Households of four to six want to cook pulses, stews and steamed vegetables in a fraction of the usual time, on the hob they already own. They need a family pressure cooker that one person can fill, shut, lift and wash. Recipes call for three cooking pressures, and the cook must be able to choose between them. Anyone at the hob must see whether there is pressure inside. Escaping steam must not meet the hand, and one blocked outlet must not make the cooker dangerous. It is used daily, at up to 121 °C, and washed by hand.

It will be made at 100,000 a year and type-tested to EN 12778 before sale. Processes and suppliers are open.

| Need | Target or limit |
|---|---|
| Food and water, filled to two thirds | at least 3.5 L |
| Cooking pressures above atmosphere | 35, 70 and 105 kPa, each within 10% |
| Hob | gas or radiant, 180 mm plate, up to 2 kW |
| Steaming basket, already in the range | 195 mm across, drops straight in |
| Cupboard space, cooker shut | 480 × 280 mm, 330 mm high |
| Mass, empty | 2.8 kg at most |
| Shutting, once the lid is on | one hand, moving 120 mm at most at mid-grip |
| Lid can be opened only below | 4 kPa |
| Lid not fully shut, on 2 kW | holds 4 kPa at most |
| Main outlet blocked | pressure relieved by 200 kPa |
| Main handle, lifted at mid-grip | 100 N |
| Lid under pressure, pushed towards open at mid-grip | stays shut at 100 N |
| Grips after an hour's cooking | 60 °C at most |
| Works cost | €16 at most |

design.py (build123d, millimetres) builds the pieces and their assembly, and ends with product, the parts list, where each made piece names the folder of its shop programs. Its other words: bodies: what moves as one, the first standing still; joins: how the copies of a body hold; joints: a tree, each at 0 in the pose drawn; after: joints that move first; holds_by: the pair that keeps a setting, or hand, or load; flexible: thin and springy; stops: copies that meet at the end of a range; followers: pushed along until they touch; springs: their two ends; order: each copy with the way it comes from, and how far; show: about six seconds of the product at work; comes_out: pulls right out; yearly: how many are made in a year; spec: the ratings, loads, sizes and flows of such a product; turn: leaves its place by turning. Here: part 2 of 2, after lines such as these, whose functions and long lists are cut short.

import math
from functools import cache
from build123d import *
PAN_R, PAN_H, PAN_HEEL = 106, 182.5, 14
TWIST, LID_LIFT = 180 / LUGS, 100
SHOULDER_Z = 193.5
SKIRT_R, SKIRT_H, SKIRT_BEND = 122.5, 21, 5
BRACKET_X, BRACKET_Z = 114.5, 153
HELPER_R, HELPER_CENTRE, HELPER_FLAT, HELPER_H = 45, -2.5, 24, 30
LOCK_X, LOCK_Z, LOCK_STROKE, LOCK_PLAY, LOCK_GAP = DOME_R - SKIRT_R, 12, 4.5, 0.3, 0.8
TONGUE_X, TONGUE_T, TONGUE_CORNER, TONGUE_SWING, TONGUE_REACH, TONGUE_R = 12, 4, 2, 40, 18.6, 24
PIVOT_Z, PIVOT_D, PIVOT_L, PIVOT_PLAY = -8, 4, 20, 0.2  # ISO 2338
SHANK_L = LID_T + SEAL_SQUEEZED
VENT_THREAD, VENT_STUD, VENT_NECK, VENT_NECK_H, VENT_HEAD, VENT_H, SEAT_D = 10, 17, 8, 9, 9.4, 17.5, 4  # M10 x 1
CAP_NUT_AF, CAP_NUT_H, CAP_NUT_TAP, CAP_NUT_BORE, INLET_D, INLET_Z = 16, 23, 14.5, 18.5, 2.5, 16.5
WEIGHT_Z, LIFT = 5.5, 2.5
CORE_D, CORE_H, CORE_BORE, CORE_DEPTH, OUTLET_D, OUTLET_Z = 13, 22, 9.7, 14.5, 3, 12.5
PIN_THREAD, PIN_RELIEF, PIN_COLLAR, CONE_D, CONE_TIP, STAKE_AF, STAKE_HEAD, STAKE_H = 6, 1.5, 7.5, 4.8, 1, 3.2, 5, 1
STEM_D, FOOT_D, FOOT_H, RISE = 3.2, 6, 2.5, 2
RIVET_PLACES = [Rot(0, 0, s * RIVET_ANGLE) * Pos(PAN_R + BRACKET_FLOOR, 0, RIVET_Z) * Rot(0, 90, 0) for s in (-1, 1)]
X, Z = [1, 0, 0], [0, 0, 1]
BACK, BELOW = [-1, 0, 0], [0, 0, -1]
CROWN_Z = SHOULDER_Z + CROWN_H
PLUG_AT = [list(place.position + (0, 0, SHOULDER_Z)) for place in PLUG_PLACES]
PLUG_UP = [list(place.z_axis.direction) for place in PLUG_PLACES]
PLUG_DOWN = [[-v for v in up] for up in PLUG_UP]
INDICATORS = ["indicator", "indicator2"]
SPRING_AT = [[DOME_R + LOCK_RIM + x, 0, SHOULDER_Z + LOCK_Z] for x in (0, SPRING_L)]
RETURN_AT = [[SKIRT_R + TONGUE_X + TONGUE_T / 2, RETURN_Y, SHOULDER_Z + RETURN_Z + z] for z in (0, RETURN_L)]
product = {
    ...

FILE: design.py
    "bodies": {
        "pan": ["Pan-1"],
        "lid": ["Lid-1", "Gasket-1", "Lid handle-1", "Lid screw-1", "Lid screw-2", "Lid nut-1", "Lid nut-2", "Lock spring-1", "Vent tube-1", "Vent seal-1",
                "Vent nut-1", "Plug seat-1", "Plug seal-1", "Plug nut-1", "Safety plug-1", "Plug seat-2", "Plug seal-2", "Plug nut-2", "Safety plug-2",
                "Tongue pivot-1", "Tongue spring-1"],
        "weight": ["Weight core-1", "Snap ring-1", "Weight sleeve-1", "Weight sleeve-2", "Weight cap-1"],
        "pin": ["Valve pin-1", "Lifting ring-1"],
        "indicator": ["Indicator pin-1"],
        "indicator2": ["Indicator pin-2"],
        "lock": ["Lock pin-1", "Lock seal-1"],
        "tongue": ["Lock tongue-1"],
    },
    "joins": [["Valve pin-1", "Lifting ring-1", "stake"], ["Safety plug-1", "Plug seat-1", "snap"], ["Safety plug-2", "Plug seat-2", "snap"],
              ["Snap ring-1", "Weight core-1", "snap"],
              ["Gasket-1", "Lid-1", "snap"], ["Lock seal-1", "Lock pin-1", "snap"], ["Weight sleeve-1", "Weight cap-1", "rests"],
              ["Weight sleeve-2", "Weight sleeve-1", "rests"],
              ["Weight cap-1", "Weight core-1", "rests"]],
    "joints": [
        {"name": "lid", "type": "turn-slide", "on": "pan", "moves": "lid", "at": [0, 0, PAN_H], "axis": Z, "range": {"turn": [0, TWIST], "slide": [0, LID_LIFT]},
         "after": {"lid.turn": TWIST}, "comes_out": True, "holds_by": "hand"},  # a hand lifts it; shut, the gasket's friction keeps its turn
        {"name": "weight", "type": "slide", "on": "lid", "moves": "weight", "at": [0, 0, CROWN_Z], "axis": Z, "range": [0, VENT_H - WEIGHT_Z + 1],
         "comes_out": True, "holds_by": "load"},  # steam lifts it as far as its snap ring; a firm pull spreads the ring
        {"name": "setting", "type": "screw", "on": "weight", "moves": "pin", "at": [0, 0, CROWN_Z], "axis": Z, "pitch": 1, "range": [0, 360 * (CORE_H - CORE_DEPTH)],
         "comes_out": True, "holds_by": ["Valve pin-1", "Weight core-1"]},
        *[{"name": name, "type": "slide", "on": "lid", "moves": name, "at": at, "axis": up, "range": [0, RISE], "holds_by": "load"}
          for name, at, up in zip(INDICATORS, PLUG_AT, PLUG_UP)],
        {"name": "lock", "type": "slide", "on": "lid", "moves": "lock", "at": SPRING_AT[0], "axis": X, "range": [0, LOCK_STROKE], "holds_by": "load"},
        {"name": "tongue", "type": "hinge", "on": "lid", "moves": "tongue", "at": [SKIRT_R + TONGUE_X, 0, SHOULDER_Z + PIVOT_Z], "axis": BACK, "range": [0, TONGUE_SWING]},
    ],
    "stops": [
        {"joint": "lid.turn", "at": 0, "between": ["Lock tongue-1", "Pan handle-1"]},
        {"joint": "weight", "at": 0, "between": ["Valve pin-1", "Vent tube-1"]},
        {"joint": "setting", "at": 0, "between": ["Valve pin-1", "Weight core-1"]},
        *[{"joint": name, "at": end, "between": [f"Indicator pin-{n}", f"Safety plug-{n}"]} for n, name in enumerate(INDICATORS, 1) for end in (0, RISE)],
        {"joint": "lock", "at": 0, "between": ["Lock pin-1", "Lid-1"]},
        {"joint": "lock", "at": LOCK_STROKE, "between": ["Lock seal-1", "Lid-1"]},
        *[{"joint": "tongue", "at": end, "between": ["Lock tongue-1", "Lid handle-1"]} for end in (0, TONGUE_SWING)],
    ],
    "followers": [{"joint": "tongue", "between": ["Lock tongue-1", "Pan handle-1"], "toward": 1}],
    "springs": [{"copy": "Lock spring-1", "from": ["lock", SPRING_AT[0]], "to": ["lid", SPRING_AT[1]]},
                {"copy": "Tongue spring-1", "from": ["tongue", RETURN_AT[0]], "to": ["lid", RETURN_AT[1]]}],
    "order": [
        {"put": ["Pan-1"]},
        {"put": ["Bracket-1"], "from": X, "travel": 30},
        {"put": ["Bracket-2"], "from": BACK, "travel": 30},
        *[{"put": [f"Rivet-{2 * k + n + 1}"], "from": list((Rot(0, 0, a) * place).z_axis.direction * -1), "travel": 20}
          for k, a in enumerate((0, 180)) for n, place in enumerate(RIVET_PLACES)],
        *[{"put": [copy], "from": way, "travel": 170} for n, grip, way in ((1, "Pan handle-1", X), (2, "Helper handle-1", BACK))
          for copy in (grip, f"Washer-{n}", f"Handle screw-{n}")],
        *[{"group": f"plug{n}", "steps": [{"put": [f"Safety plug-{n}"]}, {"put": [f"Indicator pin-{n}"], "from": up, "travel": 20}]}
          for n, up in enumerate(PLUG_UP, 1)],
        {"group": "lid handle", "steps": [
            {"put": ["Lid handle-1"]},
            {"put": ["Lid nut-1", "Lid nut-2", "Tongue spring-1"], "from": BELOW, "travel": 45},
            {"put": ["Lock tongue-1"], "from": BELOW, "travel": 45},
            {"put": ["Tongue pivot-1", "Lock spring-1"], "from": BACK, "travel": 35},
            {"put": ["Lock pin-1"], "from": BACK, "travel": 35}]},
        {"group": "lid", "steps": [
            {"put": ["Lid-1"]},
            {"put": ["Vent tube-1"], "from": Z, "travel": 20},
            {"put": ["Vent seal-1"], "from": BELOW, "travel": 80},
            {"put": ["Vent nut-1"], "from": BELOW, "travel": 80},
            *[step for n, up, down in zip((1, 2), PLUG_UP, PLUG_DOWN) for step in (
                {"put": [f"Plug seat-{n}"], "from": up, "travel": 20},
                {"put": [f"Plug seal-{n}"], "from": down, "travel": 80},
                {"put": [f"Plug nut-{n}"], "from": down, "travel": 80},
                {"put": [f"@plug{n}"], "from": up, "travel": 20})],
            {"put": ["@lid handle"], "from": X, "travel": 30},
            {"put": ["Lid screw-1", "Lid screw-2"], "path": [[-40, 0, 0], [0, 0, -30]]},
            {"put": ["Lock seal-1"], "path": [[-20, 0, 0], [0, 0, -50]]},
            {"put": ["Gasket-1"], "from": BELOW, "travel": 30}]},
        {"put": ["@lid"], "turn": {"at": [0, 0, PAN_H], "axis": Z, "angle": TWIST}, "from": Z, "travel": 40},
        {"group": "pin", "steps": [{"put": ["Valve pin-1"]}, {"put": ["Lifting ring-1"], "from": Z, "travel": 10}]},
        {"group": "weight", "steps": [
            {"put": ["Weight core-1"]},
            {"put": ["Snap ring-1"], "from": BELOW, "travel": 10},
            {"put": ["Weight cap-1"], "from": Z, "travel": 20},
            {"put": ["@pin"], "from": Z, "travel": 25},
            {"put": ["Weight sleeve-1"], "from": Z, "travel": 30},
            {"put": ["Weight sleeve-2"], "from": Z, "travel": 30}]},
        {"put": ["@weight"], "from": Z, "travel": 25},
    ],
    "spec": {
        "size": [430, 245, 289], "grams": 2700,
        "loads": [{"in": "Pan-1", "bar": 1.03}, {"in": "Lid-1", "bar": 1.03},
                  {"on": "Pan handle-1", "newtons": 100, "way": Z, "at": [BRACKET_X + 90, 0, BRACKET_Z + 20]},
                  {"on": "Helper handle-1", "newtons": 100, "way": Z, "at": [-BRACKET_X - HELPER_FLAT, 0, BRACKET_Z]}],
        "flows": [{"of": "steam", "bar": 1.03, "in": [0, 0, CROWN_Z - SHANK_L - INLET_Z], "out": [(CONE_D + CORE_BORE) / 4, 0, CROWN_Z + VENT_H + LIFT / 2],
                   "open": {"weight": LIFT, "indicator": RISE, "indicator2": RISE, "lock": LOCK_STROKE},
                   "shut": {"weight": 0, "indicator": RISE, "indicator2": RISE, "lock": LOCK_STROKE}}],
    },
    "show": [
        {"move": {"indicator": RISE, "indicator2": RISE, "lock": LOCK_STROKE}, "seconds": 0.6},
        *[{"move": {"weight": lift}, "seconds": 0.25} for lift in (LIFT, 0) * 3],
        {"move": {"indicator": 0, "indicator2": 0, "lock": 0}, "seconds": 0.5},
        {"move": {"lid.turn": TWIST}, "seconds": 1},
        {"move": {"lid.slide": 0.7 * LID_LIFT}, "seconds": 1},
        {"move": {"lid.slide": 0}, "seconds": 0.8},
        {"move": {"lid.turn": 0}, "seconds": 0.8},
    ],
}
